Subject: Large bridge coordinate measuring machine

We build measuring machines, and engine works keep asking us for a larger one. They check machined vee-engine crankcases, up to 1.6 m long, 1.1 m wide and 0.7 m high, in one setting. Please design a bridge coordinate measuring machine for them.

It should measure 1,500 x 2,200 x 1,200 mm (across, along, up), carry 22 kN on the table and travel at 300 mm/s on each axis. Over any metre we want errors within 0.015 mm, verified to ISO 10360-2, in a room held at 20 ± 1 °C. The table needs M10 clamping points all over it, each good for a pull of 10 kN.

The machine must fit a bay 3.1 m wide and 4.1 m long under a 5.1 m ceiling, and weigh at most 10 t without a workpiece. Dry air is there at 0.7 MPa, up to 200 litres a minute. Our standard control cabinet stands beside it, with three 48 V DC servo amplifiers of 9 A continuous and 12 A peak, and 24 V for auxiliaries. The probe head is our usual motorised indexing one, with a 25 mm shank and 0.1 kg of probe.

If power or air fails at full speed, nothing may fall, and no slide may scrape its guideway. Crankcases bring some dust and oil mist, so keep both off the guideways.

We expect to build twenty a year. It is a premium product: accuracy comes before price, but twenty machines won't pay for much tooling.

We have a normal machine builder's shop, with turning, milling, grinding, lapping, sheet metal, welding, painting and assembly. Suppliers cover castings, forgings, extrusions, stone, ceramics, mouldings, gears, heat treatment, plating and electronics.

---

**What the crankcase and the room ask for**

1. *Load cases.* Three settle most sizes: 22 kN on the table, a slide that speeds up to 300 mm/s, and a stop from that speed when power or air fails. I take 500 mm/s², which reaches full speed in 0.6 s. Heat is the other load: a metre of aluminium grows about 23 µm per kelvin, more than the whole 15 µm allowance. So granite, beam and ram each get a temperature sensor calibrated to 0.1 K, the workpiece gets a socket for one, and the controller corrects the scales.

**What moves, and what guides it**

2. *The bridge moves and the table stands.* A table moving under a fixed bridge sweeps at least twice its travel, 4,400 mm, and the bay has 4,100. It would also drag the crankcase along.

3. *One granite carries both table and ways.* It is lapped as one piece, so no joint can shift between them. Its 2.45 m³ weigh 7.4 t. It rests on three mounts, so an uneven floor can't twist it. Two bolts standing 2.5 mm clear catch it if it tips.

4. *Air pads instead of rolling guides.* A rolling guide copies the seat that its rail is bolted to, and needs grease. A pad runs on the lapped face itself. There are 30 pads in three sizes: 110, 80 and 60 mm. The largest carries 2,900 N, a mean 0.31 MPa over its face, from a 0.6 MPa supply.

5. *Only the right foot steers.* It straddles a granite guide with four side pads, while the left foot just rests on its way. The ways are 2,220 mm apart, and aluminium outgrows granite by some 17 µm/m for each kelvin. That is 38 µm, and guides on both sides would have to absorb it in films of 6 to 8 µm.

**A light portal**

6. *The beam is an aluminium extrusion,* 300 x 360 mm and 2,460 long, with four cells and walls thickened to 20 mm under the top, bottom and rear pads. A solid granite beam of that outline weighs 800 kg, some 640 more. The moving mass would rise from an estimated 640 kg to 1,280 kg, which needs 640 N at 500 mm/s², and some 20 more for rotor and pulleys. The motors give 490 N continuously and 650 at their peak.

7. *The legs are folded from 5 mm aluminium* and welded to thick soles and caps. They stand 1,880 mm apart. On the right leg the beam sits on two box risers closed at both ends, because this corner alone resists sway.

**A tall ram under a low ceiling**

8. *The ram is 150 mm square and, with its nose, 2,000 long.* It needs 1,200 mm of travel, 680 from its raised end to the top of its upper pads, and some room for cap and belt clamp.

9. *An air cylinder inside the ram carries its weight.* Above the raised ram, at 4,510 mm, the 1,300 mm cylinder would reach 5,810. A counterweight would double the mass that the Z drive moves. The piston's 1,144 mm² at 0.4 MPa give 457 N, against some 450 N of ram and head. The rod hangs on a 3 mm wire rope, which passes hardly any side force.

**One drive, three times**

10. *Motor, toothed-belt reducer and long belt.* The 2 N m motor draws 9 A. Through 16 to 80 teeth and a 24-tooth pulley of 19.1 mm pitch radius it gives 2 x 5 x 0.95 / 0.0191 = 497 N; I rate it at 490. The bridge needs 640 x 0.5 = 320 N, and some 20 more for rotor and pulleys. Straight on the pulley, the motor would give only 105 N. At 300 mm/s it turns at 750 rpm.

11. *Belt tension is 500 N a strand,* just above rated thrust, so no strand goes slack at that thrust.

12. *Stopping.* The Y and X brakes of 1.5 N m hold 393 N at the slide. With some 40 kg for rotor and pulleys, the bridge has 680 x 0.3² / 2 = 31 J, so it stops in about 78 mm plus the brake's closing time. The end dampers take 43 J. The Z brake of 4 N m holds 1,047 N, over twice the ram's weight. A 2 litre receiver behind a non-return valve feeds the pads meanwhile: 0.6 s at 1 l/s lowers it by only 0.03 MPa.

**Keeping dust off the ways**

13. *Left slot:* a belt 120 mm wide lies over it, and four rollers in the leg lead it over the foot's neck. *Right slot:* a box section roofs the guide, and strip brushes close the gaps in which the foot's plates run. The ram and tower slots in the hood have only narrow lips; a moving curtain would add drag and wear.

**Cables and air**

14. One energy chain lies behind the right skirt and one in the hood; two loops hang in the tower. The chains' 100 mm radius is over seven diameters of the thickest cable. The emergency stop's contacts go straight to the cabinet, which drops all three brakes.

**How twenty a year are made**

- Beam and ram: extruded, then milled and ground. The ram is hard anodised and then lapped; the beam is lapped, anodised and polished. Their dies are the main dedicated tooling.
- Main foot and carriage: 20 mm plate, milled flat. Dowel holes are reamed through both pieces together, so pieces of two sets can't be swapped.
- Legs: laser-cut, folded, welded, stress relieved, and only then faced on their seats.
- Pads: turned phosphor bronze with lapped faces.
- Stand and skirts: sawn section and folded steel, since they don't move. The hood moves, so it is aluminium.
- Many metre-long rows of screws get wide holes or slots for pitch drift.
- Bought: granite, motors, belts, bearings, scales, chains, air fittings and probe head.

**Order of assembly**

1. Weld the stand, sling the granite on to its mounts and level it.
2. Fit the Y scale, drive and stops, then the skirt frames, set to the granite.
3. Lower the main foot on to its guide, close its belt clamp and add the hold-down pads.
4. Fit the guide's cover, both legs, the beam and the X drive.
5. Build the carriage round the beam, lower the ram between its pads, and add the tower frame with the Z drive.
6. Tension the belts, set pads and read heads, and lay cables and tubes.
7. Fit hood, covers and head. The rear panel brings the sockets and the air set, so brakes and limits are tested now. Let the machine settle at 20 °C, map its errors and verify it.

For service, the covers are screwed on, and the air set and base electronics come off with the rear panel.

**Check against the brief**

- Range: met, 1,500 x 2,200 x 1,200 mm.
- Crankcase: met. The opening is 1,880 wide and 1,634 high, and the raised stylus clears the table by 1,212. The sides of one 1.1 m wide need a tilted stylus, since a level one would ask for some 1,540 mm of travel across; at 45° some 1,410 do. Along, 1.6 m and a level stylus at both ends take 2,040 of the 2,200.
- Table load 22 kN: met. By moments the rear mount bears some 52 kN of its 60 kN rating with a 1.6 m crankcase at the table's rear edge: 31 from the granite, 15 from the crankcase and 6 from the bridge.
- Speed 300 mm/s: met. The bridge needs 340 N of the 490, and at 750 rpm the motor generates only some 17 V against the 48.
- Error within 0.015 mm over a metre: to be tested to ISO 10360-2, after error mapping. An error budget must come first, with the room's ± 1 °C and the table's bending under 22 kN.
- Clamping points: 40 at 350 mm pitch. A 10 kN pull puts 4.5 MPa on the glue; that bond and granite bear it isn't shown, so sample inserts must be pulled.
- Bay: met, about 2,765 x 3,710 x 4,602 mm in 3,100 x 4,100 x 5,100.
- Mass: met, an estimated 8.3 to 8.7 t, of which the granite is 7.4. The limit is 10.
- Air: met. Pads take up to 60 l/min and the rising ram about 100, together 160 of the 200.
- Amplifiers: met, 9 A rated and 12 A peak.
- Probe head: met, 25 mm bore and 0.1 kg.
- Power or air failure: the brake holds the ram. Scrape-free stopping stays open, because the most loaded pad reaches its 2,900 N rating in such a stop, just as its pressure falls. That pad must grow, or softer brakes lengthen the stop; neither is in the model yet. Then it is to be tested.
- Dust and oil mist: the ways on the granite are covered, but how much mist passes the brushes is to be tested. Missed for beam and ram: the hood's slots stay partly open, and the lowered ram is bare. Before release both slots must get moving curtains after all, with their drag tested against the 0.015 mm, and the ram a bellows, whose folded height may call for a longer ram and a portal taller by as much. The model doesn't have these changes yet: it still lacks the curtains and the bellows, and its ram and portal are still at their present height.
- Cost: not costed. Whether twenty machines pay for the two extrusion dies must be worked out from quotes.

The weakest spot is sway along the beam. I estimate 2.4 kN/mm and about 11 Hz, so the controller must let the portal settle before each touch.

design.py (build123d, millimetres) builds the pieces and their assembly, and ends with product, the parts list, where each made piece names the folder of its shop programs. Its other words: bodies: what moves as one, the first standing still; joins: how the copies of a body hold; joints: a tree, each at 0 in the pose drawn; stops: copies that meet at the end of a range; couples: gears, screws, belts and cables; cables: drawn only; order: each copy with the way it comes from, and how far; show: about six seconds of the product at work; bends: pressed aside as the other moves; carries: the load of its use; yearly: how many are made in a year; spec: the ratings, loads, sizes and flows of such a product; drives: what moves each axis; tools: tool points with their payload; tolerances: datums, sizes and fits that matter, by piece. Part 1 of 5:

FILE: design.py
"""Moving-bridge coordinate measuring machine on air bearings, 1500 x 2200 x 1200."""

import math
from collections import defaultdict
from typing import NamedTuple

from build123d import *


# Datums. Base: the floor, under the front left corner of the skirts. Bridge: y from the legs' front faces.
# Carriage: as the bridge, with x from the ram's axis. Ram: the middle of its lower end.
# A name that ends in X, Y or Z is a place, or a span (from, to), along that axis.
LEFT, RIGHT, FRONT, BACK, DOWN, UP = (-1, 0, 0), (1, 0, 0), (0, -1, 0), (0, 1, 0), (0, 0, -1), (0, 0, 1)

# Axes: where they stand, and their travel from there
BRIDGE_Y, Y_RANGE = 2020, (-1700, 500)
RAM_X, X_RANGE = 1750, (-1390, 110)
RAM_Z, Z_RANGE = 1830, (-540, 660)
RAM_Y = -90
TURN_RANGE = (-180, 180)
TILT, TILT_RANGE = 45, (0, 105)

# Granite
TABLE_X, TABLE_Y, TABLE_Z = (245, 2055), (110, 3000), (480, 860)
LEDGE_X, GUIDE_X = 60, (2240, 2440)  # the left way and the main way
WAY_END, WAY_Z, GROOVE_Z = 3550, 660, 545
INSERT_D, INSERT_L, INSERT_THREAD = 20, 35, 10  # a pull of 10 kN asks 4.5 MPa of the epoxy
INSERT_GRID, INSERT_PITCH, INSERT_SINK = (5, 8), 350, 0.5
INSERT_FRONT = 430  # the first row

# Skirts
BASE_W, BASE_L = 2650, 3700
SKIN, SEAM, ROOT_GAP = 2, 1, 0.2  # sheet of all covers; between two covers; under a weld
EDGE_BREAK = 0.3  # on cut edges: flat panels are chamfered on the router, folded ones by hand while they are flat
RAIL_Z, RAIL_W, RAIL_WALL = (380, 600), 50, 3  # the waist rails
END_RAIL_X = (240, 2060)
SKIRT_TOP, APRON_TOP = 850, 857
SIDE_LEAN, END_LEAN = 15, 25  # how far the upper skirt's top stands back
CAP_DEPTH, COVER_FOOT = 105, 46
LOWER_Z, LOWER_INSET = (60, 378), 10
RIM, LEDGER = (110, 50, 5), (40, 40, 4)  # angles: leg, leg, wall
WAY_CAP, TRAY = (120, 80, 4), (70, 30, 3)  # channels: back, leg, wall
WAY_WALL_Z, WAY_WALL_T = (790, 930), 8
DECK_T, DECK_SEAL = 3, (20, 8)  # its rear edge lies on a sponge strip
DRIVER_HOLE = 14  # in the covers' tops, over their screws
RIVET_NUT = (6.1, 10)  # M4, where a wall is too thin for a thread

# Left slot: the dust strip lies on cover and rim, and four rollers lift it over the neck inside the leg
DUST_X, DUST_T, DUST_END = (30, 150), 1, 78
LEFT_COVER_EDGE = 55
ROLLER_D, ROLLER_AXLE, ROLLER_Y = 20, 6, 26  # the outer ones hold the strip down
ROLLER_GAP = 2  # between the outer rollers and the lying strip, so that the leg never rides on cover or rim
DUST_LIFT, DUST_SLOPE, DUST_WINDOW_Y = 27, 30, (10, 96)

# Right slot: a box section roofs the guide, and two strip brushes close the gaps in which the foot's plates run
GUIDE_COVER, COVER_POST, COVER_POSTS_Y = (50, 4), (20, 5), (150, 3530)  # height and wall; diameter and wall
GUIDE_COVER_R = 0.5  # extruded with sharp corners: the brushes' backs lie flat on its sides
COVER_WASHER, WASHER_HOLE = (8.4, 21, 4), 24  # DIN 7349 M8, and the way for it and its screw in the cover's top
BRUSH_L, BRUSH_BACK, BRUSH_T, BRUSH_ROWS, BRUSH_Z = 60, (1.5, 8), 1.5, (-1.5, 1.5), 845.5
RIGHT_COVER_EDGE = 2494
BRACKET_X, BRACKET_T, BRACKET_ARM, BRACKET_COUNT = (2505, 2606, 2632), 10, 30, 4  # the arm's tip, and both edges of the upright

# Stand. Its sills are shimmed under each pedestal and grouted.
POST, POST_WALL = 40, 4
SILL, SILL_Y = (150, 50, 5), (850, 2850)
TIE_X, TIE_W, VENT_D = (900, 1700), 100, 7
PEDESTAL, PEDESTAL_WALL, PEDESTAL_TOP = 140, 6, 300  # its walls stand over those of the sill
PEDESTAL_CAP, MOUNT_THREAD, MOUNT_PITCH = (160, 25), 24, 3
MOUNTS = [(600, SILL_Y[0]), (2000, SILL_Y[0]), (1300, SILL_Y[1])]
ANTI_TILT, ANTI_TILT_GAP = [(450, SILL_Y[1]), (2150, SILL_Y[1])], 2.5
Y_TRAY_Y = (400, 3400)
LUG, LUG_HOLES, LUG_HOLE_D = (60, 40, 6), (25, 45), 9  # wide holes let the skirts' frames be set to the granite
CORNER_LUG, CORNER_LUG_Y, CORNER_LUG_Z = (40, 45, 8), 75, 406

# Air bearings. A jet feeds a fine ring groove in each pad's face, whose small volume keeps the film from hammering.
# At 0.6 MPa the three sizes carry 2900, 1450 and 770 N on a film of 6 to 8 microns, and each takes up to 2 litres a minute.
PAD_D = {"Large pad": 110, "Medium pad": 80, "Small pad": 60}
PAD_RIM = {"Large pad": 23, "Medium pad": 14, "Small pad": 14}  # so that a pad bends by about 2 microns
PAD_H, PAD_BACK, PAD_BOSS = 28, (32, 23), 24  # the flat of its back, across and high; the boss on it
PAD_SOCKET, PAD_SOCKET_Z, DRILL_ANGLE = 13, 16, 118  # the ball lies in the drill's cone
FILM, ORIFICE = 0.01, 0.25
PAD_LAND, PAD_GROOVE, PAD_SPOKES = 10, 0.1, 4  # from the rim to the ring; depth of the grooves, vees of 90 degrees
JET_D, JET_L, JET_SEAT, JET_FEED = 2.5, 2, 2.55, 1.5  # it is glued in, level with the grooves' floor
PORT, PORT_L, PORT_Z = 6, 9, 7  # M6
SPOT_FACE, SPOT_DEPTH = 10.5, 0.6  # the flat for a fitting's sealing ring
TEE_REACH = 10  # from a pad's rim to its tube
PAD_THREAD, PAD_PITCH, PAD_BALL = 16, 1.5, 12
PAD_NECK, PAD_NECK_Z, PAD_PIN_X, PAD_PIN_Z = 8, (24, 28.5), 5.3, 25.5  # a pin beside the screw's neck keeps the pad on its ball
PAD_SCREW_END, PAD_SLOT = 64, (3, 3)
GAP, PLATE = 30, 20  # from a way to the plate that carries its pads; that plate
FACING, WAY_STOCK, LAP_STOCK = 2, 0.2, 0.02  # left on ways, seats and pads for milling, for grinding and for lapping

# Feet
FOOT_Y, NECK_Y, FOOT_NOTCH_Y = (-100, 940), (-60, 890), (270, 400)
FOOT_PADS_Y, SIDE_PAD_Z, KEEPER_L = (-30, 870), 605, 140
TANDEM_PAD_Y = 100  # a second front pad: three quarters of the weight lie on that end
FOOT_SHOULDER = (740, 800)  # where a side plate narrows to its neck
INNER_ARCH, OUTER_ARCH = (160, 260, 660), (150, 300, 630)  # from each end to an arch's foot and crown; the crown's height
FOOT_WINDOW = ((450, 780), (750, 830))  # below the brushes
CABLE_GUARD_Z, CABLE_GUARD_LAP = (820, 900), 20
DECK_WINDOWS = [((2270, 2410), (150, 270)), ((2270, 2410), (560, 770))]
Y_CLAMP_Y, Y_HEAD_Y, Y_SCALE_X = 310, 480, 2422
LEFT_WAY_X, LEFT_FOOT_Y, LEFT_FOOT_W, LEFT_PADS_Y = 120, (-100, 470), 80, (-60, 430)
LEFT_NECK_TOP, LEFT_NECK_TAPER_Z = 170, (750, 845)

# Legs
LEG_T, LEG_TOP, LEG_DEPTH = 5, 2500, 620
SOLE_GAP = 4  # over the covers: too narrow for a finger
MAIN_LEG_X, MAIN_SOLE_Z, MAIN_SOLE_DEPTH = (2040, 2500), WAY_WALL_Z[1] + SOLE_GAP, 830
LEFT_LEG_X, LEFT_SOLE_X = (-90, 160), -10
LEFT_SOLE_Z, LEFT_SOLE_DEPTH = SKIRT_TOP + DUST_T + SOLE_GAP, 370
MAIN_GUARD, LEFT_GUARD, LEFT_GUARD_Y = (40, 30), (15, 25), (40, 140)
SOLE_WINDOW = ((2220, 2485), (260, 640))
MAIN_SOLE_T = PLATE - FACING
MAIN_SOLE_TOP = MAIN_SOLE_Z + MAIN_SOLE_T
RISER_W, RISER_H, RISER_WALL = (140, 300), 160, 15  # left and right
SEAT_STOCK = 25  # the bar of the beam's seats, which are faced in the welded legs

# Guide beam
BEAM_X, BEAM_Y, BEAM_Z = (-80, 2380), (65, 365), (2680, 3040)
BEAM_WALL, BEAM_FRONT, BEAM_WEB, BEAM_EDGE = 12, 18, 8, 3
TRACK_T, TRACK_HALF, TRACK_TAPER = 20, 25, 15  # the walls are thickened and webbed under the pads, which dish them by 2 microns
BEAM_BOLTS_IN, DRIVER_D = 33, 21
X_TRAY_X, X_TRAY_Z = (60, 2060), 2660

# Hood; its outlines are (y, z)
HOOD_X, HOOD_SEAM = (LEFT_LEG_X[0], MAIN_LEG_X[1]), 75
HOOD_FACE, HOOD_TOP = -285, 3405
HOOD_END_T, HOOD_CAP_T, UNDER_T, HOOD_LAP = 6, 4, 3, 40
BAND_Z, BAND_T, BAND_RETURN = (2855, 3115), 4, 165
HOOD_FRONT = [(-250, LEG_TOP - SKIN), (HOOD_FACE, 2533), (HOOD_FACE, BAND_Z[1] + 5), (-237, HOOD_TOP), (-210, HOOD_TOP)]
HOOD_REAR = [(-205, 3400), (420, 3262), (600, 3090), (600, LEG_TOP)]
HOOD_UNDER = [(5, LEG_TOP + 20), (5, LEG_TOP + 3), (597, 2630), (597, 2680)]
HOOD_FLANGE_X, HOOD_FLANGE = (170, 2240), 30  # where the upper and the lower front panel are screwed together
RAM_SLOT_X, RAM_SLOT_Y = (160, 1950), -172
TOWER_SLOT = (2180, 45)  # its right end and its rear edge
MOTOR_BOX_X, MOTOR_BOX_Y, MOTOR_BOX_Z = 2660, (-250, 490), (2810, 3080)

# Carriage
CARRIAGE_HALF, MAIN_PLATE_TOP = 260, 3280
RAM_BOX_Z, CHEEK_TOP = (2525, 3185), 3260
X_PADS_X, X_PADS_Z = 210, (2730, 2990)
TOP_PADS_Y = 125  # before the bottom pad, whose preload then balances the overhang of ram and tower
Z_PADS_Z, Z_PAIR = (2570, 3140), 33
BOTTOM_HALF, BOTTOM_TAPER_Y = (170, 100), (90, 260)  # at the front and at the rear
MAIN_WINDOWS = [((-80, 80), (2680, 3030)), ((150, 230), (2780, 2940)), ((-230, -150), (2780, 2940)), ((150, 215), (3120, 3240))]
REAR_WINDOWS = [((-55, 110), (2730, 2930)), ((60, 220), (2945, 3025)), ((-220, -60), (2945, 3025))]
CHEEK_WINDOWS = [((-160, -25), (2630, 2800)), ((-160, -25), (2900, 3080))]
FRONT_WINDOWS = [((-80, 80), (2630, 2835)), ((-80, 80), (2875, 3090))]
TOP_WINDOW, BOTTOM_WINDOW = ((-175, 175), (140, 270)), ((-100, 100), (70, 160))
X_SCALE_Y, Z_SCALE_Y, Z_HEAD_Z = 300, -135, 2850
Z_BUFFER_Y, Z_CLAMP_DROP = -130, 63
MAST_X, MAST_Y, MAST_Z, MAST_WALL = (237, 297), (-145, 15), (3100, 4540), 8
POST_Y, HEAD_T = (-45, 15), 15

# Tower, ram and probe head
TOWER_Y, TOWER_SPLIT, TOWER_BEVEL = (-200, 150), -25, 45
TOWER_Z = (3356, 4600)
RAM, RAM_BEVEL, NOSE_T = 150, 12, 15
RAM_L, RAM_WALL, RAM_CORNER = 2000, 8, 26
RAM_CORE, RAM_WEB, NOSE_LEAD_IN = (64, 72), 6, 2  # four webs prop the ways on an eight-sided core
RAM_BOLTS, NOSE_COUNTERBORE = 62, 15
ADAPTER_D, ADAPTER_L, SHANK_D = 84, 85, 25
TILT_DROP = 198  # from the ram's end to the wrist's axis
PROBE_LENGTHS = (45, 100, 38, 37)  # wrist, extension, probe, stylus

# The counterbalance, 460 N at 0.4 MPa. Its rod hangs on a wire rope, which passes under 1 N sideways to the ram
CYLINDER_BORE, CYLINDER_D, CYLINDER_L, CYLINDER_NOSE, CYLINDER_TOP = 40, 45, 1300, 20, 1600
ROD_D, ROD_Z = 12, (2822, 4140)
HANGER_D, HANGER_BORE, HANGER_THREAD, HANGER_PITCH = 30, 18, 24, 1.5
WIRE_D, TERMINAL, WIRE_THREAD = 3, (10, 35), 8

# The drive that all three slides share, about its shaft; z = 0 is the pulley side of its plate
# The long belts are tensioned to 500 N a strand. At 500 mm/s2 the bridge asks for 340 N.
BELT_PITCH, PITCH_LINE, BELT_T = 5, 0.6, 1.5
PINION_TEETH, WHEEL_TEETH, PULLEY_TEETH = 16, 80, 24
BELT_W, BELT_Z = 25, 52
SHORT_BELT_W, SHORT_BELT_Z = 16, 16
DRIVE_PLATE_X, DRIVE_PLATE_W = (-150, 175), 100
MOTOR_CENTRES, TAKE_UP, SHORT_BELT_L = 119, 6, 500
HOUSING_D, HOUSING_L = 45, 60
FLANGE, FLANGE_PCD = (74, 10), 60
DRIVE_BEARING, IDLER_BEARING = (17, 35, 10, 22.8), (12, 28, 8, 17.1)  # 6003 and 6001: bore, outside, width, inner ring
SEAT_PRESS, JOURNAL_PRESS = 0.02, 0.01  # N7 and k5, only for the ring of a bearing that turns
RING_PLAY, BEARING_FLOAT = 0.02, 0.2  # H7 and g6 for the ring that stands, and its play along the axis
SLIP = 0.03  # the play of pilots and keyed hubs
SHAFT_D, COLLAR, PULLEY_Z = 16, (22, 6), (36, 68)
KEY, KEY_Z = 5, (12, 62)
MOTOR_D, MOTOR_L, TACHO_L, BRAKE_L = 83, 160, 30, 40
MOTOR_SPIGOT, MOTOR_SHAFT, MOTOR_PCD = 40, 11, 68
MOTOR_TORQUE, MOTOR_PEAK = 2.0, 2.65  # N m at 9 A and at 12 A
EFFICIENCY, SPEED = 0.95, 300  # mm/s

# Return pulleys, belt clamps, stops, scales and boards
SLIDE_X, SLIDE_W, JACK_BLOCK_X = (-100, 25), 50, (-128, -108)
AXLE_D, AXLE_THREAD = 30, 12
CLAMP_L, CLAMP_HALF, CLAMP_T, CLAMP_PLATE_T = 60, 22, 20, 8
CLAMP_SQUEEZE, CLAMP_TEETH = 0.1, 11
TOOTH_GAP, TOOTH_DEPTH = 2.5, 1.2  # the tip and height of an AT5 tooth
TOOTH_FLANK = 30  # the belt's is 25 degrees
Y_BELT_Y, Y_BELT_Z = (3050, 520), 710  # from the drive to the return pulley
X_BELT_X, X_BELT_Z = (2430, -40), 2960
Z_BELT_Z, Z_BELT_Y = (3060, 4500), -65
STOP, STOP_L = (60, 60, 10), 100
BUFFER, BUFFER_THREAD = (20, 30), 6
DAMPER_D = 34  # as long as a buffer; a slide meets it at creep speed, and at full speed only if switch and brake both fail
SWITCH_D, SWITCH_L, SWITCH_SETBACK = 12, 70, 18  # M12 x 1; it stays clear of the damper's stroke
SWITCH_LEAD = 100  # Y and X trip so far before the damper; from full speed they brake in 90
CHAIN, CHAIN_WALLS, CHAIN_R, CHAIN_PITCH = (60, 24), (5, 3), 100, 30.5  # energy chains: outside; cheek and crossbar
CHAIN_OUT, CHAIN_LANES, CHAIN_END = 75, (-19, -9, 4, 18), 50  # from the slide to its middle; its leads; its end links
TRUNK_D, HEAD_CABLE_D = 13, 6
CHAIN_LINKS, CHAIN_ANCHOR = {"Y": 93, "X": 71}, {"Y": 2925, "X": 1975}
LYING_LINKS = {"Y": 44, "X": 33}  # those that never leave the tray
SHELF = (110, 50, 5)
SCALE, READER = (12, 0.3), (44, 18)
SENSOR, RECEIVER_D, RECEIVER_L, RECEIVER_FOOT = (20, 10, 6), 110, 300, (200, 140, 4)
BOARD, BOARD_T, BOARD_HOLES, BOARD_LIFT = (130, 100), 1.6, (120, 90), 10
BOARD_PORTS = {
    **{"in": (0, 38), "on": (0, 20), "probe": (32, -21)},
    **{name: (-48 + 13 * k, -41) for k, name in enumerate(("limit 1", "limit 2", "stop", "valve", "brake", "heat 1", "heat 2"))},
    **{name: (-44 + 27 * k, -6) for k, name in enumerate("YXZ")},
}

# What stands on the table
JACKS = [(800, 575), (1290, 655), (745, 2040), (1430, 2080)]
JACK_D, JACK_H, JACK_TOP = 70, 55, 90
JACK_THREAD, JACK_PITCH = 20, 1.5
ENGINE_AT, ENGINE_TURN, ENGINE_L = (1190, 570), 5, 1550
JOG_BOX = (1640, 320)
SPHERE_AT, SPHERE_D, SPHERE_Z = (800, 2180), 25, 320  # in an insert behind the block, in reach at every angle of the head

# Worked out from the sizes above
TABLE_MID, GUIDE_MID, BEAM_MID_Y, BEAM_MID_Z = (sum(span) / 2 for span in (TABLE_X, GUIDE_X, BEAM_Y, BEAM_Z))
REACH, BOX_X = GAP + PLATE, RAM / 2 + GAP + PLATE
MID_PLATE, POST_IN = GAP + PLATE / 2, LOWER_INSET + SKIN + POST / 2
FOOT_Z = (WAY_Z + GAP, WAY_Z + REACH)
CAP_Z = (LEG_TOP - PLATE, LEG_TOP)
RISER_X = [(HOOD_X[0] + HOOD_END_T, HOOD_X[0] + HOOD_END_T + RISER_W[0]), (HOOD_X[1] - HOOD_END_T - RISER_W[1], HOOD_X[1] - HOOD_END_T)]
RISER_X.append((RISER_X[1][0] - RISER_W[0], RISER_X[1][0]))  # the inner one, on the main leg
RISER_Z = (LEG_TOP, LEG_TOP + RISER_H)
HOOD_CAP_SHIFT = RISER_X[1][1] - LEFT_LEG_X[1]
MAIN_PLATE_Y = (BEAM_Y[0] - REACH, BEAM_Y[0] - GAP)
RAM_BOX_FRONT = RAM_Y - RAM / 2 - GAP
TOP_PLATE_Z, REAR_PLATE_Y = (BEAM_Z[1] + GAP, BEAM_Z[1] + REACH), (BEAM_Y[1] + GAP, BEAM_Y[1] + REACH)
TOWER_X = (-BOX_X - SKIN, MAST_X[1] + SKIN)
BALL_Z = PAD_SOCKET_Z + PAD_BALL / 2 / math.sin(math.radians(DRILL_ANGLE / 2))
PITCH_RADIUS = PULLEY_TEETH * BELT_PITCH / (2 * math.pi)
THRUST = WHEEL_TEETH / PINION_TEETH * EFFICIENCY * 1000 / PITCH_RADIUS  # N at the slide for each N m at the motor
PITCH = {2: 0.4, 3: 0.5, 4: 0.7, 5: 0.8, 6: 1, 8: 1.25, 10: 1.5, 12: 1.75, 20: 2.5}
CLEARANCE = {3: 3.2, 4: 4.5, 5: 5.5, 6: 6.6, 8: 9, 10: 11, 12: 13.5}
WIDE, SLOT_PLAY = {4: 5.5, 6: 9, 8: 12}, 2  # for long rows of screws: wide holes under washers in bars, and slots in sheet
POINT = 0.3  # of its diameter, the length of a drill's point
WASHERS, THICK_WASHER = {4: (4.3, 9, 0.8), 6: (6.4, 12, 1.6), 8: (8.4, 16, 1.6)}, (6.4, 17, 3)
CAP_HEAD, BUTTON_HEAD = {3: 5.5, 4: 7, 5: 8.5, 6: 10, 8: 13, 10: 16, 12: 18}, {4: 7.6, 5: 9.5, 6: 10.5}
BASED = (Align.CENTER, Align.CENTER, Align.MIN)


def frame(at, z=UP, x=None):
    return Plane(at, x_dir=x, z_dir=z).location


def point(place, p):
    return tuple((place * Pos(*p)).position)


def way_of(place, way):
    return tuple(Vector(point(place, way)) - place.position)


def along(p, way, distance):
    return tuple(Vector(p) + Vector(way) * distance)


def spread(first, last, count):
    return [round(first + (last - first) * k / (count - 1), 1) for k in range(count)]


def tip_radius(teeth):
    return round(teeth * BELT_PITCH / (2 * math.pi) - PITCH_LINE, 1)


def bend_radius(t):
    return 1.25 * t


HOME, BRIDGE, CARRIAGE = Pos(), Pos(0, BRIDGE_Y, 0), Pos(RAM_X, BRIDGE_Y, 0)
RAM_END = Pos(RAM_X, BRIDGE_Y + RAM_Y, RAM_Z)
WRIST = RAM_END * Pos(0, 0, -TILT_DROP) * Rot(0, TILT, 0)
TO_REAR = Pos(2 * TABLE_MID, BASE_L, 0) * Rot(0, 0, 180)
BELT_R = tip_radius(PULLEY_TEETH)

# Where each axis has its drive, its return pulley and its belt clamp, on the links that carry them
Y_DRIVE, Y_IDLER = (frame((TABLE_X[1] + PLATE, y, Y_BELT_Z), RIGHT, way) for y, way in zip(Y_BELT_Y, (BACK, FRONT)))
X_DRIVE, X_IDLER = (frame((x, BEAM_Y[1] + PLATE, X_BELT_Z), BACK, way) for x, way in zip(X_BELT_X, (RIGHT, LEFT)))
Z_DRIVE, Z_IDLER = (frame((MAST_X[0] - PLATE, Z_BELT_Y, z), LEFT, way) for z, way in zip(Z_BELT_Z, (DOWN, UP)))
Y_BELT_X, Z_BELT_X = TABLE_X[1] + PLATE + BELT_Z, MAST_X[0] - PLATE - BELT_Z
Y_CLAMP = frame((Y_BELT_X, Y_CLAMP_Y, Y_BELT_Z + BELT_R), LEFT, FRONT)
X_CLAMP = frame((0, BEAM_Y[1] + PLATE + BELT_Z, X_BELT_Z + BELT_R), BACK, LEFT)
Z_CLAMP = frame((Z_BELT_X, Z_BELT_Y - RAM_Y + BELT_R, RAM_L - Z_CLAMP_DROP), RIGHT, DOWN)
Y_SPACER_L, Z_SPACER_L = GUIDE_X[0] - REACH - Y_BELT_X - CLAMP_HALF, Z_BELT_X - CLAMP_HALF - RAM / 2

# Stop brackets look along their x at the slide; read heads stand on a way, with z away from it
Y_STOPS = [
    frame((GUIDE_MID, BRIDGE_Y + end + travel + side * BUFFER[1], WAY_Z), UP, (0, -side, 0))
    for end, travel, side in zip(FOOT_Y, Y_RANGE, (-1, 1))
]
X_STOPS = [
    frame((RAM_X + travel + side * (CARRIAGE_HALF + BUFFER[1]), BEAM_MID_Y, BEAM_Z[1]), UP, (-side, 0, 0))
    for travel, side in zip(X_RANGE, (-1, 1))
]
STOP_DAMPER, STOP_SWITCH = (0, -15, MID_PLATE), (0, 20, MID_PLATE)
Z_SWITCHES = [(PLATE / 2 - BOX_X, POST_Y[0] - 2, RAM_Z + RAM_L + travel + PLATE / 2) for travel in Z_RANGE]
Z_BUFFERS = [[(side * x, Z_BUFFER_Y, z) for side in (-1, 1)] for x, z in ((BOX_X - PLATE / 2, CHEEK_TOP), (95, MAST_Z[1]))]
Y_READER = frame((Y_SCALE_X, Y_HEAD_Y, WAY_Z), UP, BACK)
X_READER = frame((0, X_SCALE_Y, BEAM_Z[0]), DOWN, RIGHT)
Z_READER = frame((RAM / 2, Z_SCALE_Y, Z_HEAD_Z), RIGHT, UP)
INSERTS = [
    (TABLE_MID + (i - (INSERT_GRID[0] - 1) / 2) * INSERT_PITCH, INSERT_FRONT + j * INSERT_PITCH)
    for i in range(INSERT_GRID[0])
    for j in range(INSERT_GRID[1])
]

# Fittings stand on their mounting faces, z away from them
SERVICE_T, SERVICE_Z = 4, 220
SERVICE_Y = BASE_L - LOWER_INSET - SKIN
SOCKETS = {
    "Y motor": (1980, SERVICE_Z),
    "X motor": (1920, SERVICE_Z),
    "Z motor": (1860, SERVICE_Z),
    "signals": (1800, SERVICE_Z),
    "jog box": (1680, 140),
    "part's sensor": (1620, 140),
}
SOCKET_D, INLET_X, INLET_D = 25, 400, 16
HAND_HOLES = [((540, 660), (85, 185)), ((540, 660), (255, 350))]  # at the air set's bowl and at its knob
AIR_SET, AIR_VALVE, AIR_SWITCH, RECEIVER, BASE_BOARD = (
    frame((x, SERVICE_Y, SERVICE_Z), FRONT, RIGHT) for x in (600, 740, 860, 1190, 1500)
)
FOOT_MANIFOLD = frame((GUIDE_MID - 30, 420, FOOT_Z[1]), UP, BACK)
BRIDGE_BOARD = frame((2300, 500, LEG_TOP), UP, RIGHT)
CARRIAGE_BOARD, CARRIAGE_MANIFOLD, BALANCE_VALVE, BALANCE_SWITCH = (
    frame((x, y, TOP_PLATE_Z[1]), UP, RIGHT) for x, y in ((-90, 330), (60, 330), (60, 90), (150, 90))
)
LEG_HOLE, LEG_HOLE_D = (2420, 500), 90
Y_RUN_Z, X_RUN_Z = 760, X_TRAY_Z + TRAY[2] + CHAIN[1] / 2  # the upper run of the Y chain, the lower run of the X chain
Y_TRAY_Z, X_TRAY_Y = Y_RUN_Z - 2 * CHAIN_R - CHAIN[1] / 2 - TRAY[2], REAR_PLATE_Y[1] + CHAIN_OUT
Y_SHELF = frame((GUIDE_X[1] + REACH, 200, Y_RUN_Z - CHAIN[1] / 2), RIGHT, BACK)
X_SHELF = frame((-120, REAR_PLATE_Y[1], X_RUN_Z + 2 * CHAIN_R - CHAIN[1] / 2), BACK, LEFT)
CHAIN_AT = {  # the tip of a chain's moving end, on its slide; x runs away from the bend
    axis: frame(along(point(shelf, (0, CHAIN[1] / 2, CHAIN_OUT)), way, CHAIN_END / 2), UP, way)
    for axis, shelf, way in (("Y", Y_SHELF, BACK), ("X", X_SHELF, RIGHT))
}
CHAIN_REACH = {"Y": CHAIN_ANCHOR["Y"] - BRIDGE_Y - CHAIN_AT["Y"].position.Y, "X": CHAIN_ANCHOR["X"] - RAM_X - CHAIN_AT["X"].position.X}
CHAIN_BEND = {axis: (reach + math.pi * CHAIN_R - CHAIN_LINKS[axis] * CHAIN_PITCH) / 2 for axis, reach in CHAIN_REACH.items()}
CHAIN_FIXED = {  # the tip of its fixed end, on the link that has the tray
    axis: link * CHAIN_AT[axis] * Pos(CHAIN_REACH[axis], 0, -2 * CHAIN_R) for axis, link in (("Y", BRIDGE), ("X", Pos(RAM_X, 0, 0)))
}
CLIP = frame((PLATE / 2 - BOX_X, POST_Y[1], 3900), BACK, RIGHT)  # holds the head's cable to the tower post
HOSE_CLIP = frame((sum(MAST_X) / 2, MAST_Y[1], 3900), BACK, LEFT)  # holds the cylinder's hose to the mast
CLIP_EYE, CLIP_T = (11, 4.1), 1
GRANITE_SENSOR = frame((point(BASE_BOARD, BOARD_PORTS["heat 1"])[0], WAY_END, 570), BACK, DOWN)
BEAM_SENSOR = frame((point(BRIDGE_BOARD, BOARD_PORTS["heat 1"])[0], BEAM_Y[1], 2740), BACK, DOWN)
RAM_SENSOR = frame((0, -RAM_CORE[0] / 2, 100), BACK, DOWN)
LUG_EDGE = POST_IN + POST / 2
SILL_LUGS = [[frame((x, y, SILL[1]), UP, way) for y in SILL_Y] for x, way in ((LUG_EDGE, RIGHT), (BASE_W - LUG_EDGE, LEFT))]
RAIL_LUGS = [
    [frame((x, y, CORNER_LUG_Z), DOWN, way) for y in (CORNER_LUG_Y, BASE_L - CORNER_LUG_Y)]
    for x, way in ((RAIL_W, RIGHT), (BASE_W - RAIL_W, LEFT))
]

# The rollers of the dust strip, as (y, z) on the bridge
DUST_RISE = DUST_LIFT - ROLLER_D - DUST_T - ROLLER_GAP
DUST_RUN = (ROLLER_D + DUST_T + DUST_RISE * math.cos(math.radians(DUST_SLOPE))) / math.sin(math.radians(DUST_SLOPE))
ROLLERS = [(ROLLER_Y + run, SKIRT_TOP + DUST_T + ROLLER_GAP + ROLLER_D / 2 + rise) for run, rise in ((0, 0), (DUST_RUN, DUST_RISE))]
ROLLERS += [(LEFT_SOLE_DEPTH - y, z) for y, z in ROLLERS[::-1]]
ROLLERS_AT = [frame((sum(DUST_X) / 2, y, z), RIGHT, BACK) for y, z in ROLLERS]


class Row(NamedTuple):
    """Screws or dowels of one size: the way that their heads look, what they pass before the thread, and their seats."""

    kind: str
    d: int
    length: int
    grip: float
    way: tuple
    seats: list

    def on(self, *places):
        return self._replace(way=way_of(places[0], self.way), seats=[point(place, s) for place in places for s in self.seats])

    def over(self, washer):
        return self._replace(grip=self.grip + washer[2], seats=[along(s, self.way, washer[2]) for s in self.seats])


class Pad(NamedTuple):
    """An air pad: its size, its middle on the way, the way's normal, and where its air comes from."""

    size: str
    at: tuple
    normal: tuple
    inlet: tuple


def grid(xs, ys, zs):
    return [(x, y, z) for x in xs for y in ys for z in zs]


CAP, BUTTON, DOWEL = "Cap screw", "Button screw", "Dowel"
FOOT_ENDS = list(zip(FOOT_PADS_Y, (BACK, FRONT)))
CARRIAGE_ENDS = [(-X_PADS_X, RIGHT), (X_PADS_X, LEFT)]
RAM_RINGS = [(Z_PADS_Z[0], UP, (-Z_PAIR, Z_PAIR)), (Z_PADS_Z[1], DOWN, (0,))]
PADS = {
    "Foot deck": [Pad("Large pad", (GUIDE_MID, y, WAY_Z), UP, inlet) for y, inlet in [*FOOT_ENDS, (TANDEM_PAD_Y, BACK)]],
    "Inner foot plate": [Pad("Medium pad", (GUIDE_X[0], y, SIDE_PAD_Z), LEFT, inlet) for y, inlet in FOOT_ENDS],
    "Outer foot plate": [Pad("Medium pad", (GUIDE_X[1], y, SIDE_PAD_Z), RIGHT, inlet) for y, inlet in FOOT_ENDS],
    "Keeper": [Pad("Medium pad", (GUIDE_X[1] - 50, y, TABLE_Z[0]), DOWN, inlet) for y, inlet in FOOT_ENDS],
    "Left foot": [Pad("Large pad", (LEFT_WAY_X, y, WAY_Z), UP, RIGHT) for y in LEFT_PADS_Y],
    "Top plate": [Pad("Medium pad", (x, TOP_PADS_Y, BEAM_Z[1]), UP, inlet) for x, inlet in CARRIAGE_ENDS],
    "Rear plate": [Pad("Medium pad", (x, BEAM_Y[1], BEAM_MID_Z), BACK, inlet) for x, inlet in CARRIAGE_ENDS],
    "Bottom plate": [Pad("Medium pad", (0, BEAM_MID_Y, BEAM_Z[0]), DOWN, FRONT)],
    "Main plate": [Pad("Medium pad", (x, BEAM_Y[0], z), FRONT, inlet) for x, inlet in CARRIAGE_ENDS for z in X_PADS_Z]
    + [Pad("Small pad", (x, RAM_Y + RAM / 2, z), BACK, inlet) for z, inlet, xs in RAM_RINGS for x in xs],
    "Front plate": [Pad("Small pad", (x, RAM_Y - RAM / 2, z), FRONT, inlet) for z, inlet, xs in RAM_RINGS for x in xs],
    "Cheek": [Pad("Small pad", (side * RAM / 2, RAM_Y, z), (side, 0, 0), inlet) for side in (1, -1) for z, inlet, _ in RAM_RINGS],
}
LAST_PADS = {  # where each run of air tube ends in an elbow, and the side that it comes from
    **dict.fromkeys(PADS["Keeper"], RIGHT),
    **dict.fromkeys(PADS["Cheek"][:2], FRONT),
    PADS["Left foot"][0]: BACK,
    PADS["Bottom plate"][0]: LEFT,
    PADS["Main plate"][2]: UP,
}

# Screws of the base
COVER_L = BASE_L / 2 - CAP_DEPTH - SEAM
COVER_HALVES = [HOME, Pos(0, COVER_L + SEAM, 0)]
COVER_SCREWS = [
    Row(CAP, 4, 8, SKIN, UP, grid([x], spread(CAP_DEPTH + 100, BASE_L / 2 - 100, 3), [RAIL_Z[1] + SKIN])) for x in (38, BASE_W - 38)
]
BRACKETS_Y = spread(CAP_DEPTH + 25, BASE_L / 2 - 25, BRACKET_COUNT)
BRACKET_SCREWS = Row(BUTTON, 4, 12, SKIN, UP, grid([BRACKET_X[0] + 15], BRACKETS_Y, [SKIRT_TOP]))
LUG_SCREWS = Row(CAP, 6, 16, LUG[2] + THICK_WASHER[2], UP, grid(LUG_HOLES, [0], [LUG[2] + THICK_WASHER[2]]))
GUIDE_COVER_Z = (SKIRT_TOP - GUIDE_COVER[0], SKIRT_TOP)
GUIDE_COVER_SEAT = GUIDE_COVER_Z[0] + GUIDE_COVER[1]
GUIDE_COVER_SCREWS = Row(
    CAP, 8, 160, GUIDE_COVER_SEAT - WAY_Z, UP, grid((GUIDE_X[0] + 22, GUIDE_X[1] - 22), COVER_POSTS_Y, [GUIDE_COVER_SEAT])
).over(COVER_WASHER)
PANEL_SCREWS_Z = (LOWER_Z[0] + 40, LOWER_Z[1] - 40)
TURNED_OVER = Pos(0, BASE_L, sum(LOWER_Z)) * Rot(180, 0, 0)
SIDE_PANEL_SCREWS = [
    Row(BUTTON, 4, 8, SKIN, way, grid([x], (SILL_Y[0], BASE_L / 2 - 10), PANEL_SCREWS_Z))
    for x, way in ((LOWER_INSET, LEFT), (BASE_W - LOWER_INSET, RIGHT))
]
RETURN_SCREWS = [Row(BUTTON, 4, 8, SKIN, FRONT, grid([x], [LOWER_INSET], PANEL_SCREWS_Z)) for x in (END_RAIL_X[0] - 10, END_RAIL_X[1] + 10)]
FRONT_PANEL_SCREWS = Row(BUTTON, 4, 8, SKIN, FRONT, grid((END_RAIL_X[0] + 10, END_RAIL_X[1] - 10), [LOWER_INSET], PANEL_SCREWS_Z))
SERVICE_SCREWS = Row(BUTTON, 4, 10, SERVICE_T, BACK, [(x, SERVICE_Y + SERVICE_T, z) for x, _, z in FRONT_PANEL_SCREWS.seats])
RIM_SCREWS = Row(CAP, 6, 20, RIM[2], LEFT, grid([TABLE_X[0] - RIM[2]], (300, 1050, 1800, 2900), [820])).over(THICK_WASHER)
WALL_SCREWS = Row(CAP, 6, 25, WAY_WALL_T, RIGHT, grid([TABLE_X[1] + WAY_WALL_T], spread(300, 2900, 4), [820])).over(THICK_WASHER)
WAY_CAP_SCREWS = Row(BUTTON, 4, 16, WAY_WALL_T, LEFT, grid([TABLE_X[1]], spread(190, 3410, 8), [900])).over(WASHERS[4])
LEDGER_SCREWS = Row(CAP, 6, 20, LEDGER[2], BACK, grid(spread(350, 1750, 3), [TABLE_Y[1] + LEDGER[2]], [APRON_TOP - 25])).over(THICK_WASHER)
DECK_SCREWS = Row(BUTTON, 4, 8, DECK_T, UP, grid(spread(300, 2000, 4), [TABLE_Y[1] + 24], [TABLE_Z[1]]))
DUST_CLAMP_T = 4
DUST_CLAMP_Z = (SKIRT_TOP + DUST_T, SKIRT_TOP + DUST_T + DUST_CLAMP_T)
DUST_SCREWS = Row(
    BUTTON, 4, 12, DUST_T + DUST_CLAMP_T, UP, grid((DUST_X[0] + 15, DUST_X[1] - 15), [(DUST_END + CAP_DEPTH) / 2], [DUST_CLAMP_Z[1]])
)
DUST_ENDS = [HOME, Pos(0, BASE_L - DUST_END - CAP_DEPTH, 0)]

# Screws of the shared units, each about its unit; those of the drives and return pulleys go in with thread locker
DRIVE_SCREWS = Row(CAP, 8, 30, PLATE, UP, grid((-130, -85), (-30, 30), [0]))
CROSSWISE = (LEFT, RIGHT, FRONT, BACK)
HOUSING_SCREWS = Row(CAP, 5, 20, FLANGE[1], DOWN, [along((0, 0, -PLATE - FLANGE[1]), way, FLANGE_PCD / 2) for way in CROSSWISE])
MOTOR_SCREWS = Row(
    CAP, 6, 30, PLATE + WASHERS[6][2], UP, [along((MOTOR_CENTRES, 0, WASHERS[6][2]), way, MOTOR_PCD / 2) for way in CROSSWISE]
)
WASHER_T, END_PLAY = 3, 0.5
SHAFT_SCREWS = [
    Row(CAP, 6, 16, WASHER_T + END_PLAY, way, [(0, 0, z)]) for way, z in ((DOWN, -HOUSING_L - WASHER_T), (UP, PULLEY_Z[1] + WASHER_T))
]
SLIDE_SCREWS = Row(CAP, 8, 35, PLATE + WASHERS[8][2], UP, grid((-76, -40), [0], [WASHERS[8][2]]))
JACK_BLOCK_SCREWS = Row(CAP, 6, 30, PLATE, UP, grid([sum(JACK_BLOCK_X) / 2], (-16, 16), [0]))
JACK_SCREW = Row(CAP, 8, 35, 7, LEFT, [(SLIDE_X[0] - 35, 0, -PLATE / 2)])
AXLE_END = PULLEY_Z[1] + BEARING_FLOAT
AXLE_SCREW = Row(CAP, 5, 12, 1.2, UP, [(0, 0, AXLE_END + 1.2)])
CLAMP_SCREWS = Row(CAP, 4, 25, CLAMP_T, BACK, grid((-24, 24), [CLAMP_T], (-17.5, 17.5)))
CLAMP_BOLTS = {
    axis: Row(CAP, 6, length, 2 * CLAMP_HALF + spacer, UP, grid((-14, 14), [CLAMP_T / 2], [CLAMP_HALF]))
    for axis, length, spacer in (("X", 55, 0), ("Y", 100, Y_SPACER_L), ("Z", 120, Z_SPACER_L))
}
STOP_SCREWS = Row(CAP, 8, 20, STOP[2], UP, grid([-38], (-38, 38), [STOP[2]]))
READER_SCREWS = Row(CAP, 4, 30, PLATE, UP, grid((-15, 15), [0], [REACH]))
FITTING_BASE = 16
FITTING_SCREWS = Row(CAP, 4, 25, FITTING_BASE, UP, grid((-22, 22), [0], [FITTING_BASE]))
PANEL_FITTING_SCREWS = FITTING_SCREWS._replace(length=FITTING_BASE + SERVICE_T)
RECEIVER_SCREWS = Row(CAP, 4, 8, RECEIVER_FOOT[2], UP, grid((-85, 85), (-62, 62), [RECEIVER_FOOT[2]]))
PAD_PIN = Row(DOWEL, 2, 20, 20, BACK, [(PAD_PIN_X, 10, PAD_PIN_Z)])
SHELF_SCREWS = Row(CAP, 6, 16, SHELF[2], UP, grid((-14, 14), [-28], [SHELF[2]]))
CHAIN_SCREWS = Row(BUTTON, 4, 8, CHAIN_WALLS[1], UP, grid([-CHAIN_END / 2], (-10, 10), [CHAIN_WALLS[1] - CHAIN[1] / 2]))
CLIP_SCREW = Row(BUTTON, 4, 8, CLIP_T, UP, [(0, 0, CLIP_T)])
BOARD_SPACERS = Row(
    "Spacer", 3, SERVICE_T, 0, UP, grid((-BOARD_HOLES[0] / 2, BOARD_HOLES[0] / 2), (-BOARD_HOLES[1] / 2, BOARD_HOLES[1] / 2), [0])
)
BOARD_SCREWS = Row(CAP, 3, 6, BOARD_T, UP, [(x, y, BOARD_LIFT + BOARD_T) for x, y, _ in BOARD_SPACERS.seats])

# Screws and dowels of the bridge
FOOT_MID_Z, FOOT_PLATES_X = WAY_Z + MID_PLATE, (GUIDE_X[0] - MID_PLATE, GUIDE_X[1] + MID_PLATE)
FOOT_SIDES = [(GUIDE_X[0] - REACH, LEFT), (GUIDE_X[1] + REACH, RIGHT)]
FOOT_SCREWS = [Row(CAP, 8, 35, PLATE, way, grid([x], (-70, 100, 420, 740, 910), [FOOT_MID_Z])) for x, way in FOOT_SIDES]
FOOT_DOWELS = [Row(DOWEL, 8, 32, PLATE, way, grid([x], (20, 820), [FOOT_MID_Z])) for x, way in FOOT_SIDES]
KEEPERS = [HOME, Pos(0, FOOT_PADS_Y[1] - FOOT_PADS_Y[0], 0)]
KEEPER_SCREWS = Row(CAP, 10, 40, PLATE, DOWN, grid([FOOT_PLATES_X[1]], (FOOT_PADS_Y[0] - 45, FOOT_PADS_Y[0] + 45), [TABLE_Z[0] - REACH]))
SOLE_SCREWS = Row(CAP, 12, 45, MAIN_SOLE_T, UP, grid(FOOT_PLATES_X, (NECK_Y[0] + 30, NECK_Y[1] - 30), [MAIN_SOLE_TOP]))
SOLE_DOWELS = Row(DOWEL, 8, 32, MAIN_SOLE_T, UP, grid([FOOT_PLATES_X[0]], (NECK_Y[0] + 10, NECK_Y[1] - 10), [MAIN_SOLE_TOP]))
CABLE_GUARD_SCREWS = Row(
    BUTTON, 4, 8, SKIN, LEFT, grid([GUIDE_X[1] + GAP - SKIN], (FOOT_NOTCH_Y[0] - 10, FOOT_NOTCH_Y[1] + 10), [CABLE_GUARD_Z[1] - 15])
)
LEFT_FOOT_SCREWS = Row(CAP, 10, 40, PLATE, DOWN, grid([LEFT_WAY_X], spread(40, LEFT_SOLE_DEPTH - 40, 3), [FOOT_Z[0]]))
LEFT_FOOT_DOWELS = Row(DOWEL, 8, 32, PLATE, DOWN, grid([LEFT_WAY_X], (110, 260), [FOOT_Z[0]]))
BEAM_BOLTS_Y, BEAM_FLOOR = (BEAM_Y[0] + BEAM_BOLTS_IN, BEAM_Y[1] - BEAM_BOLTS_IN), BEAM_Z[0] + BEAM_WALL
BEAM_SCREWS = [Row(CAP, 12, 30, BEAM_WALL, UP, grid(xs, BEAM_BOLTS_Y, [BEAM_FLOOR])) for xs in ((-50, 20), (2150, 2345))]
BEAM_DOWELS = [Row(DOWEL, 8, 24, BEAM_WALL, UP, [(x, BEAM_BOLTS_Y[0], BEAM_FLOOR)]) for x in (-15, 2250)]
X_TRAY_SCREWS = Row(BUTTON, 6, 12, TRAY[2], UP, grid((100, 2050), [X_TRAY_Y], [X_TRAY_Z + TRAY[2]]))
HOOD_END_SCREWS = [
    Row(BUTTON, 6, 16, HOOD_END_T, way, grid([x], (BEAM_Y[0] + 30, BEAM_Y[1] - 30), (2540, 2620))) for x, way in zip(HOOD_X, (LEFT, RIGHT))
]
HOOD_CAP_HOLES = (RISER_X[0][0] + 20, LEFT_LEG_X[1] - 20)
HOOD_FRONT_SCREWS = Row(
    BUTTON, 4, 8, SKIN, FRONT, grid([HOOD_CAP_HOLES[1]] + [x + HOOD_CAP_SHIFT for x in HOOD_CAP_HOLES], [HOOD_FACE], (2570, 2820))
)
HOOD_LIP_SCREWS = Row(BUTTON, 4, 8, SKIN, UP, grid([HOOD_CAP_HOLES[1]] + [x + HOOD_CAP_SHIFT for x in HOOD_CAP_HOLES], [-220], [HOOD_TOP]))
HOOD_FLANGE_SCREWS = Row(BUTTON, 4, 10, 2 * SKIN, DOWN, grid(spread(220, 2190, 5), [HOOD_FACE + 20], [HOOD_FRONT[2][1] - SKIN]))
BAND_SCREWS = Row(BUTTON, 4, 6, SKIN, BACK, grid(spread(220, 2190, 5), [HOOD_FACE + SKIN], (BAND_Z[0] + 30, BAND_Z[1] - 30)))
BAND_FACE_SCREW = Row(BUTTON, 4, 12, BAND_T + SKIN, FRONT, [((HOOD_SEAM + HOOD_X[1]) / 2, HOOD_FACE - BAND_T, BAND_Z[1] - 20)])
BAND_Z_SCREWS = (BAND_Z[0] + 40, BAND_Z[1] - 40)
CORNER_BAND_SCREWS = [
    Row(BUTTON, 4, 8, BAND_T, FRONT, grid([40], [HOOD_FACE + SKIN - BAND_T], BAND_Z_SCREWS)),
    Row(BUTTON, 4, 10, BAND_T, LEFT, grid([HOOD_X[0] - BAND_T], [BAND_RETURN - 30], BAND_Z_SCREWS)),
]
SLOT_LIP_SCREWS = Row(BUTTON, 4, 6, SKIN, UP, grid(spread(250, 1850, 5), [-228], [LEG_TOP]))
HOOD_REAR_X = (LEFT_LEG_X[1] - HOOD_LAP, MAIN_LEG_X[0] + HOOD_LAP)
HOOD_REAR_SCREWS = Row(BUTTON, 4, 8, SKIN, BACK, grid((HOOD_REAR_X[0] + 20, HOOD_REAR_X[1] - 20), [HOOD_REAR[-1][0] + SKIN], (2700, 3040)))
HOOD_UNDER_SCREWS = Row(BUTTON, 4, 8, SKIN, BACK, grid(spread(400, 1800, 4), [HOOD_REAR[-1][0] + SKIN], [2660]))
UNDER_SCREWS = [
    Row(BUTTON, 5, 12, UNDER_T, way, grid([x], (120, 540), [LEG_TOP - PLATE / 2]))
    for x, way in ((LEFT_LEG_X[1] + UNDER_T, RIGHT), (MAIN_LEG_X[0] - UNDER_T, LEFT))
]
MOTOR_BOX_SCREWS = Row(
    BUTTON, 4, 8, SKIN, RIGHT, grid([HOOD_X[1] + SKIN], spread(-190, 430, 3), (MOTOR_BOX_Z[0] - 18, MOTOR_BOX_Z[1] + 18))
)

# Screws and dowels of the carriage and the ram
TOP_MID_Z, BOTTOM_MID_Z, REAR_MID_Y, CHEEK_MID_X = BEAM_Z[1] + MID_PLATE, BEAM_Z[0] - MID_PLATE, BEAM_Y[1] + MID_PLATE, BOX_X - PLATE / 2
TOP_PLATE_SCREWS = Row(CAP, 8, 35, PLATE, FRONT, grid((-235, -60, 60, 235), [MAIN_PLATE_Y[0]], [TOP_MID_Z]))
TOP_PLATE_DOWELS = Row(DOWEL, 8, 32, PLATE, FRONT, grid((-190, 190), [MAIN_PLATE_Y[0]], [TOP_MID_Z]))
REAR_PLATE_SCREWS = Row(CAP, 8, 35, PLATE, UP, grid((-235, -80, 80, 235), [REAR_MID_Y], [TOP_PLATE_Z[1]]))
REAR_PLATE_DOWELS = Row(DOWEL, 8, 32, PLATE, UP, grid((-190, 190), [REAR_MID_Y], [TOP_PLATE_Z[1]]))
BOTTOM_SCREWS = [
    Row(CAP, 8, 35, PLATE, FRONT, grid((-150, 150), [MAIN_PLATE_Y[0]], [BOTTOM_MID_Z])),
    Row(CAP, 8, 35, PLATE, DOWN, grid((-70, 70), [REAR_MID_Y], [BEAM_Z[0] - REACH])),
]
CHEEKS = [HOME, Pos(-2 * CHEEK_MID_X, 0, 0)]
CHEEK_SCREWS = Row(CAP, 8, 35, PLATE, BACK, grid([CHEEK_MID_X], [MAIN_PLATE_Y[1]], (2550, 2760, 2960, 3160)))
CHEEK_DOWELS = Row(DOWEL, 8, 32, PLATE, BACK, grid([CHEEK_MID_X], [MAIN_PLATE_Y[1]], (2595, 3120)))
FRONT_PLATE_SCREWS = Row(CAP, 8, 35, PLATE, FRONT, grid([CHEEK_MID_X], [RAM_BOX_FRONT - PLATE], (2550, 2855, 3160)))
MAST_SCREWS = Row(CAP, 8, 30, PLATE, BACK, grid((MAST_X[0] + 20, MAST_X[1] - 20), [MAIN_PLATE_Y[1]], (3130, 3255)))
POST_SCREWS = Row(CAP, 8, 35, PLATE, BACK, grid([-CHEEK_MID_X], [MAIN_PLATE_Y[1]], (3215, 3260)))
TOWER_SCREWS = [
    [Row(BUTTON, 4, 8, SKIN, way, grid([x], [y], spread(TOWER_Z[0] + 70, MAST_Z[1] - 100, 3))) for x, way in zip(TOWER_X, (LEFT, RIGHT))]
    for y in (TOWER_SPLIT - 11, TOWER_SPLIT + 22)
]
RAM_CORNERS = (-RAM_BOLTS, RAM_BOLTS)
NOSE_SCREWS = Row(CAP, 8, 20, NOSE_T - 9, DOWN, grid(RAM_CORNERS, RAM_CORNERS, [9]))
RAM_CAP_SCREWS = Row(CAP, 8, 35, PLATE, UP, grid(RAM_CORNERS, RAM_CORNERS, [RAM_L + PLATE]))
ADAPTER_SCREWS = Row(CAP, 6, 25, NOSE_T, UP, grid((-18, 18), (-18, 18), [NOSE_T]))
SHANK_SCREW = (0, ADAPTER_D / 2, 20 - ADAPTER_L)
RAM_CABLE, RAM_HOSE, GLAND_THREAD, GLAND_H = (14, 24), (-14, 24), 12, 22  # M12 x 1.5
RAM_VENT = (0, -24)  # the counterbalance cylinder breathes through the ram's core and this hole in its cap

# Pieces that share two dowels are screwed together and set square on the bench, and their dowel holes are reamed through both.
# They are then numbered as a set, parted and cleaned; the dowels find that setting again in the machine.
REAMED_TOGETHER = [
    ["Foot deck", "Inner foot plate"], ["Foot deck", "Outer foot plate"], ["Inner foot plate", "Main sole"], ["Left foot", "Left neck"],
    ["Main plate", "Top plate"], ["Main plate", "Cheek"], ["Top plate", "Rear plate"],
]


# Features that many pieces share


def block(xs, ys, zs, mode=Mode.ADD):
    with Locations(tuple(sum(span) / 2 for span in (xs, ys, zs))):
        Box(*(abs(high - low) for low, high in (xs, ys, zs)), mode=mode)

def rod(at, way, d, length, mode=Mode.ADD):
    with Locations(frame(at, way)):
        Cylinder(d / 2, length, align=BASED, mode=mode)


def holes(seats, way, d, depth, start=0):
    """Holes that go down from seats which look along the way."""
    with Locations(*(frame(along(seat, way, -start - depth), way) for seat in seats)):
        Cylinder(d / 2, depth, align=BASED, mode=Mode.SUBTRACT)


def blind_holes(seats, way, d, depth, start=0):
    """Holes that end in the drill's point."""
    holes(seats, way, d, depth, start)
    with Locations(*(frame(along(seat, way, -start - depth - POINT * d), way) for seat in seats)):
        Cone(0, d / 2, POINT * d, align=BASED, mode=Mode.SUBTRACT)


def thread_holes(seats, way, d, depth, start=0, pitch=None):
    """Tapped holes, with the tap drill's run-out below the thread."""
    pitch = pitch or PITCH[d]
    holes(seats, way, d, depth, start)
    blind_holes(seats, way, round(d - pitch, 1), 3 * pitch, start + depth)


def thread_depth(row):
    return row.length - row.grip + math.ceil(1.5 * PITCH[row.d])


def clearance(*rows):
    for row in rows:
        holes(row.seats, row.way, row.d if row.kind == DOWEL else CLEARANCE[row.d], row.grip)


def wide_clearance(*rows):
    for row in rows:
        holes(row.seats, row.way, WIDE[row.d], row.grip)


def slotted_clearance(*rows):
    """Holes drawn out along x, no further than the screws' heads cover them."""
    for row in rows:
        with BuildSketch(*(Plane(seat, x_dir=RIGHT, z_dir=row.way) for seat in row.seats)) as section:
            SlotCenterToCenter(SLOT_PLAY, CLEARANCE[row.d])
        extrude(section.sketch, -row.grip, mode=Mode.SUBTRACT)


def tapped(*rows, through=None):
    for row in rows:
        if through:
            holes(row.seats, row.way, row.d, through, row.grip)
        elif row.kind == DOWEL:
            blind_holes(row.seats, row.way, row.d, row.length - row.grip + 3, row.grip)
        else:
            thread_holes(row.seats, row.way, row.d, thread_depth(row), row.grip)


def rivet_holes(row, wall):
    holes(row.seats, row.way, RIVET_NUT[0], wall, row.grip)


def pad_threads(piece):
    for pad in PADS[piece]:
        rod(along(pad.at, pad.normal, GAP), pad.normal, PAD_THREAD, PLATE, Mode.SUBTRACT)


def rectangle(us, vs):
    return [(us[0], vs[0]), (us[1], vs[0]), (us[1], vs[1]), (us[0], vs[1])]


def both_sides(half):
    """An outline from its right half."""
    return [*half, *((-u, v) for u, v in reversed(half))]


def octagon(half_u, half_v, bevel):
    return both_sides([(half_u - bevel, -half_v), (half_u, bevel - half_v), (half_u, half_v - bevel), (half_u - bevel, half_v)])


def bevelled(outline, size):
    """An outline with its corners cut off."""
    corners = [Vector(p) for p in outline]
    return [
        tuple(p + (q - p).normalized() * size)[:2]
        for before, p, after in zip(corners[-1:] + corners, corners, corners[1:] + corners[:1])
        for q in (before, after)
    ]


def prism(axis, span, outline, r=0, mode=Mode.ADD):
    """An outline in the other two axes, with corners of radius r, extruded over a span of this one."""
    plane = {"X": Plane.YZ.offset(span[0]), "Y": Plane.XZ.offset(-span[1]), "Z": Plane.XY.offset(span[0])}[axis]
    with BuildSketch(plane) as section:
        Polygon(*outline, align=None)
        if r:
            fillet(section.vertices(), r)
    extrude(section.sketch, span[1] - span[0], dir=plane.z_dir, mode=mode)


def windows(axis, span, *openings, r=15):
    for us, vs in openings:
        prism(axis, span, rectangle(us, vs), r, Mode.SUBTRACT)


def tube(axis, span, us, vs, wall, r=None):
    """A length of rectangular hollow section, whose outer corners have the radius r."""
    r = r or tube_radius(wall)
    prism(axis, span, rectangle(us, vs), r)
    prism(axis, span, rectangle((us[0] + wall, us[1] - wall), (vs[0] + wall, vs[1] - wall)), max(r - wall, 0), Mode.SUBTRACT)


def tube_radius(wall):
    return wall + 2


def angle(corner, size, signs):
    """The outline of an angle section, whose legs run from the corner toward the signs."""
    w, h, t = size
    return [(corner[0] + signs[0] * u, corner[1] + signs[1] * v) for u, v in ((0, 0), (w, 0), (w, t), (t, t), (t, h), (0, h))]


def channel(back, size, sign):
    w, h, t = size
    return [(back[0] + u, back[1] + sign * v) for u, v in both_sides([(w / 2, 0), (w / 2, h), (w / 2 - t, h), (w / 2 - t, t)])]


def slots(seats, length, width, depth):
    """Slots along x, cut down from z = 0."""
    with BuildSketch() as section, Locations(*(seat[:2] for seat in seats)):
        SlotCenterToCenter(length, width)
    extrude(section.sketch, -depth, mode=Mode.SUBTRACT)


def turned(profile, mode=Mode.ADD):
    """A half section of (radius, z) revolved about z; a third number is the radius of the arc that ends there."""
    with BuildSketch(Plane.XZ) as section:
        with BuildLine():
            for a, b in zip(profile, profile[1:] + profile[:1]):
                RadiusArc(a[:2], b[:2], -b[2]) if len(b) > 2 else Line(a[:2], b)
        make_face()
    revolve(section.sketch, Axis.Z, mode=mode)


def trimmed(face, origin, way):
    """What lies of a polygon beyond the plane through the origin."""
    kept = []
    for a, b in zip(face, face[1:] + face[:1]):
        ha, hb = (a - origin).dot(way), (b - origin).dot(way)
        kept += [a] * (ha > -1e-6) + ([a + (b - a) * (ha / (ha - hb))] if ha * hb < -1e-9 else [])
    return kept


def folded(t, inward, *faces):
    """Sheet metal of thickness t behind flat faces. Each further face starts with its bend, on an edge of an earlier one."""
    faces, r, bends = [[Vector(p) for p in face] for face in faces], bend_radius(t), []
    first = Face(Wire.make_polygon(faces[0])).normal_at()
    normals, flats = [first * math.copysign(1, first.dot(Vector(inward)))], list(faces)
    for k, (a, b, *_) in enumerate(faces[1:], 1):
        edge = (b - a).normalized()
        offs = [[p - a - edge * (p - a).dot(edge) for p in face] for face in faces]
        parent = next(j for j in range(k) if sum(off.length < 1e-4 for off in offs[j]) > 1)
        back, out = (max(offs[j], key=lambda off: off.length).normalized() for j in (parent, k))
        axis, turn, convex = out.cross(back).normalized(), out.get_angle(-back), out.dot(normals[parent]) > 0
        normals.append(normals[parent].rotate(Axis((0, 0, 0), axis), turn))
        setback = (r + t * convex) * math.tan(math.radians(turn) / 2)
        for j, way in ((parent, back), (k, out)):
            flats[j] = trimmed(flats[j], a + way * setback, way)
        bends.append((a, edge, axis, turn, r + t if convex else -r, (parent, a + back * setback, back), (k, a + out * setback, out)))
    solids = [Solid.extrude(Face(Wire.make_polygon(flat)), normal * t) for flat, normal in zip(flats, normals)]
    for a, edge, axis, turn, centre, *sides in bends:
        runs = [[(p - a).dot(edge) for p in flats[j] if abs((p - start).dot(way)) < 1e-4] for j, start, way in sides]
        (parent, start, _), low, high = sides[0], max(map(min, runs)), min(map(max, runs))
        p, q, n = start + edge * low, start + edge * high, normals[parent]
        solids.append(Solid.revolve(Face(Wire.make_polygon([p, q, q + n * t, p + n * t])), turn, Axis(p + n * centre, axis)))
    add(solids)


def strip(axis, span, profile):
    """The faces of a sheet whose bends all run along one axis."""
    place = {"X": lambda s, u, v: (s, u, v), "Y": lambda s, u, v: (u, s, v), "Z": lambda s, u, v: (u, v, s)}[axis]
    return [[place(span[0], *a), place(span[1], *a), place(span[1], *b), place(span[0], *b)] for a, b in zip(profile, profile[1:])]


def beside(line, distance):
    """An open outline moved to its left."""
    ways = [(Vector(b) - Vector(a)).normalized() for a, b in zip(line, line[1:])]
    sides = [Vector(-way.Y, way.X) for way in ways]
    return [tuple(Vector(p) + (m + n) * (distance / (1 + m.dot(n))))[:2] for p, m, n in zip(line, sides[:1] + sides, sides + sides[-1:])]


def on_line(a, b, u):
    """The point of the line from a to b whose first coordinate is u."""
    return (u, a[1] + (b[1] - a[1]) * (u - a[0]) / (b[0] - a[0]))


# The stand, a weldment that carries the granite; the skirts' two side frames are screwed to it by lugs


def make_sill():
    with BuildPart() as sill:
        tube("X", (LUG_EDGE, BASE_W - LUG_EDGE), (-SILL[0] / 2, SILL[0] / 2), (0, SILL[1]), SILL[2])
        tapped(*(LUG_SCREWS.on(Pos(0, -SILL_Y[0], 0) * lugs[0]) for lugs in SILL_LUGS), through=SILL[2])
    return sill.part


def make_tie():
    with BuildPart() as tie:
        tube("Y", (SILL_Y[0] + SILL[0] / 2, SILL_Y[1] - SILL[0] / 2), (-TIE_W / 2, TIE_W / 2), (0, SILL[1]), SILL[2])
        holes([(0, BASE_L / 2, SILL[1])], UP, VENT_D, SILL[2])
    return tie.part


def make_pedestal():
    half = (-PEDESTAL / 2, PEDESTAL / 2)
    with BuildPart() as pedestal:
        tube("Z", (0, PEDESTAL_TOP - SILL[1]), half, half, PEDESTAL_WALL)
    return pedestal.part
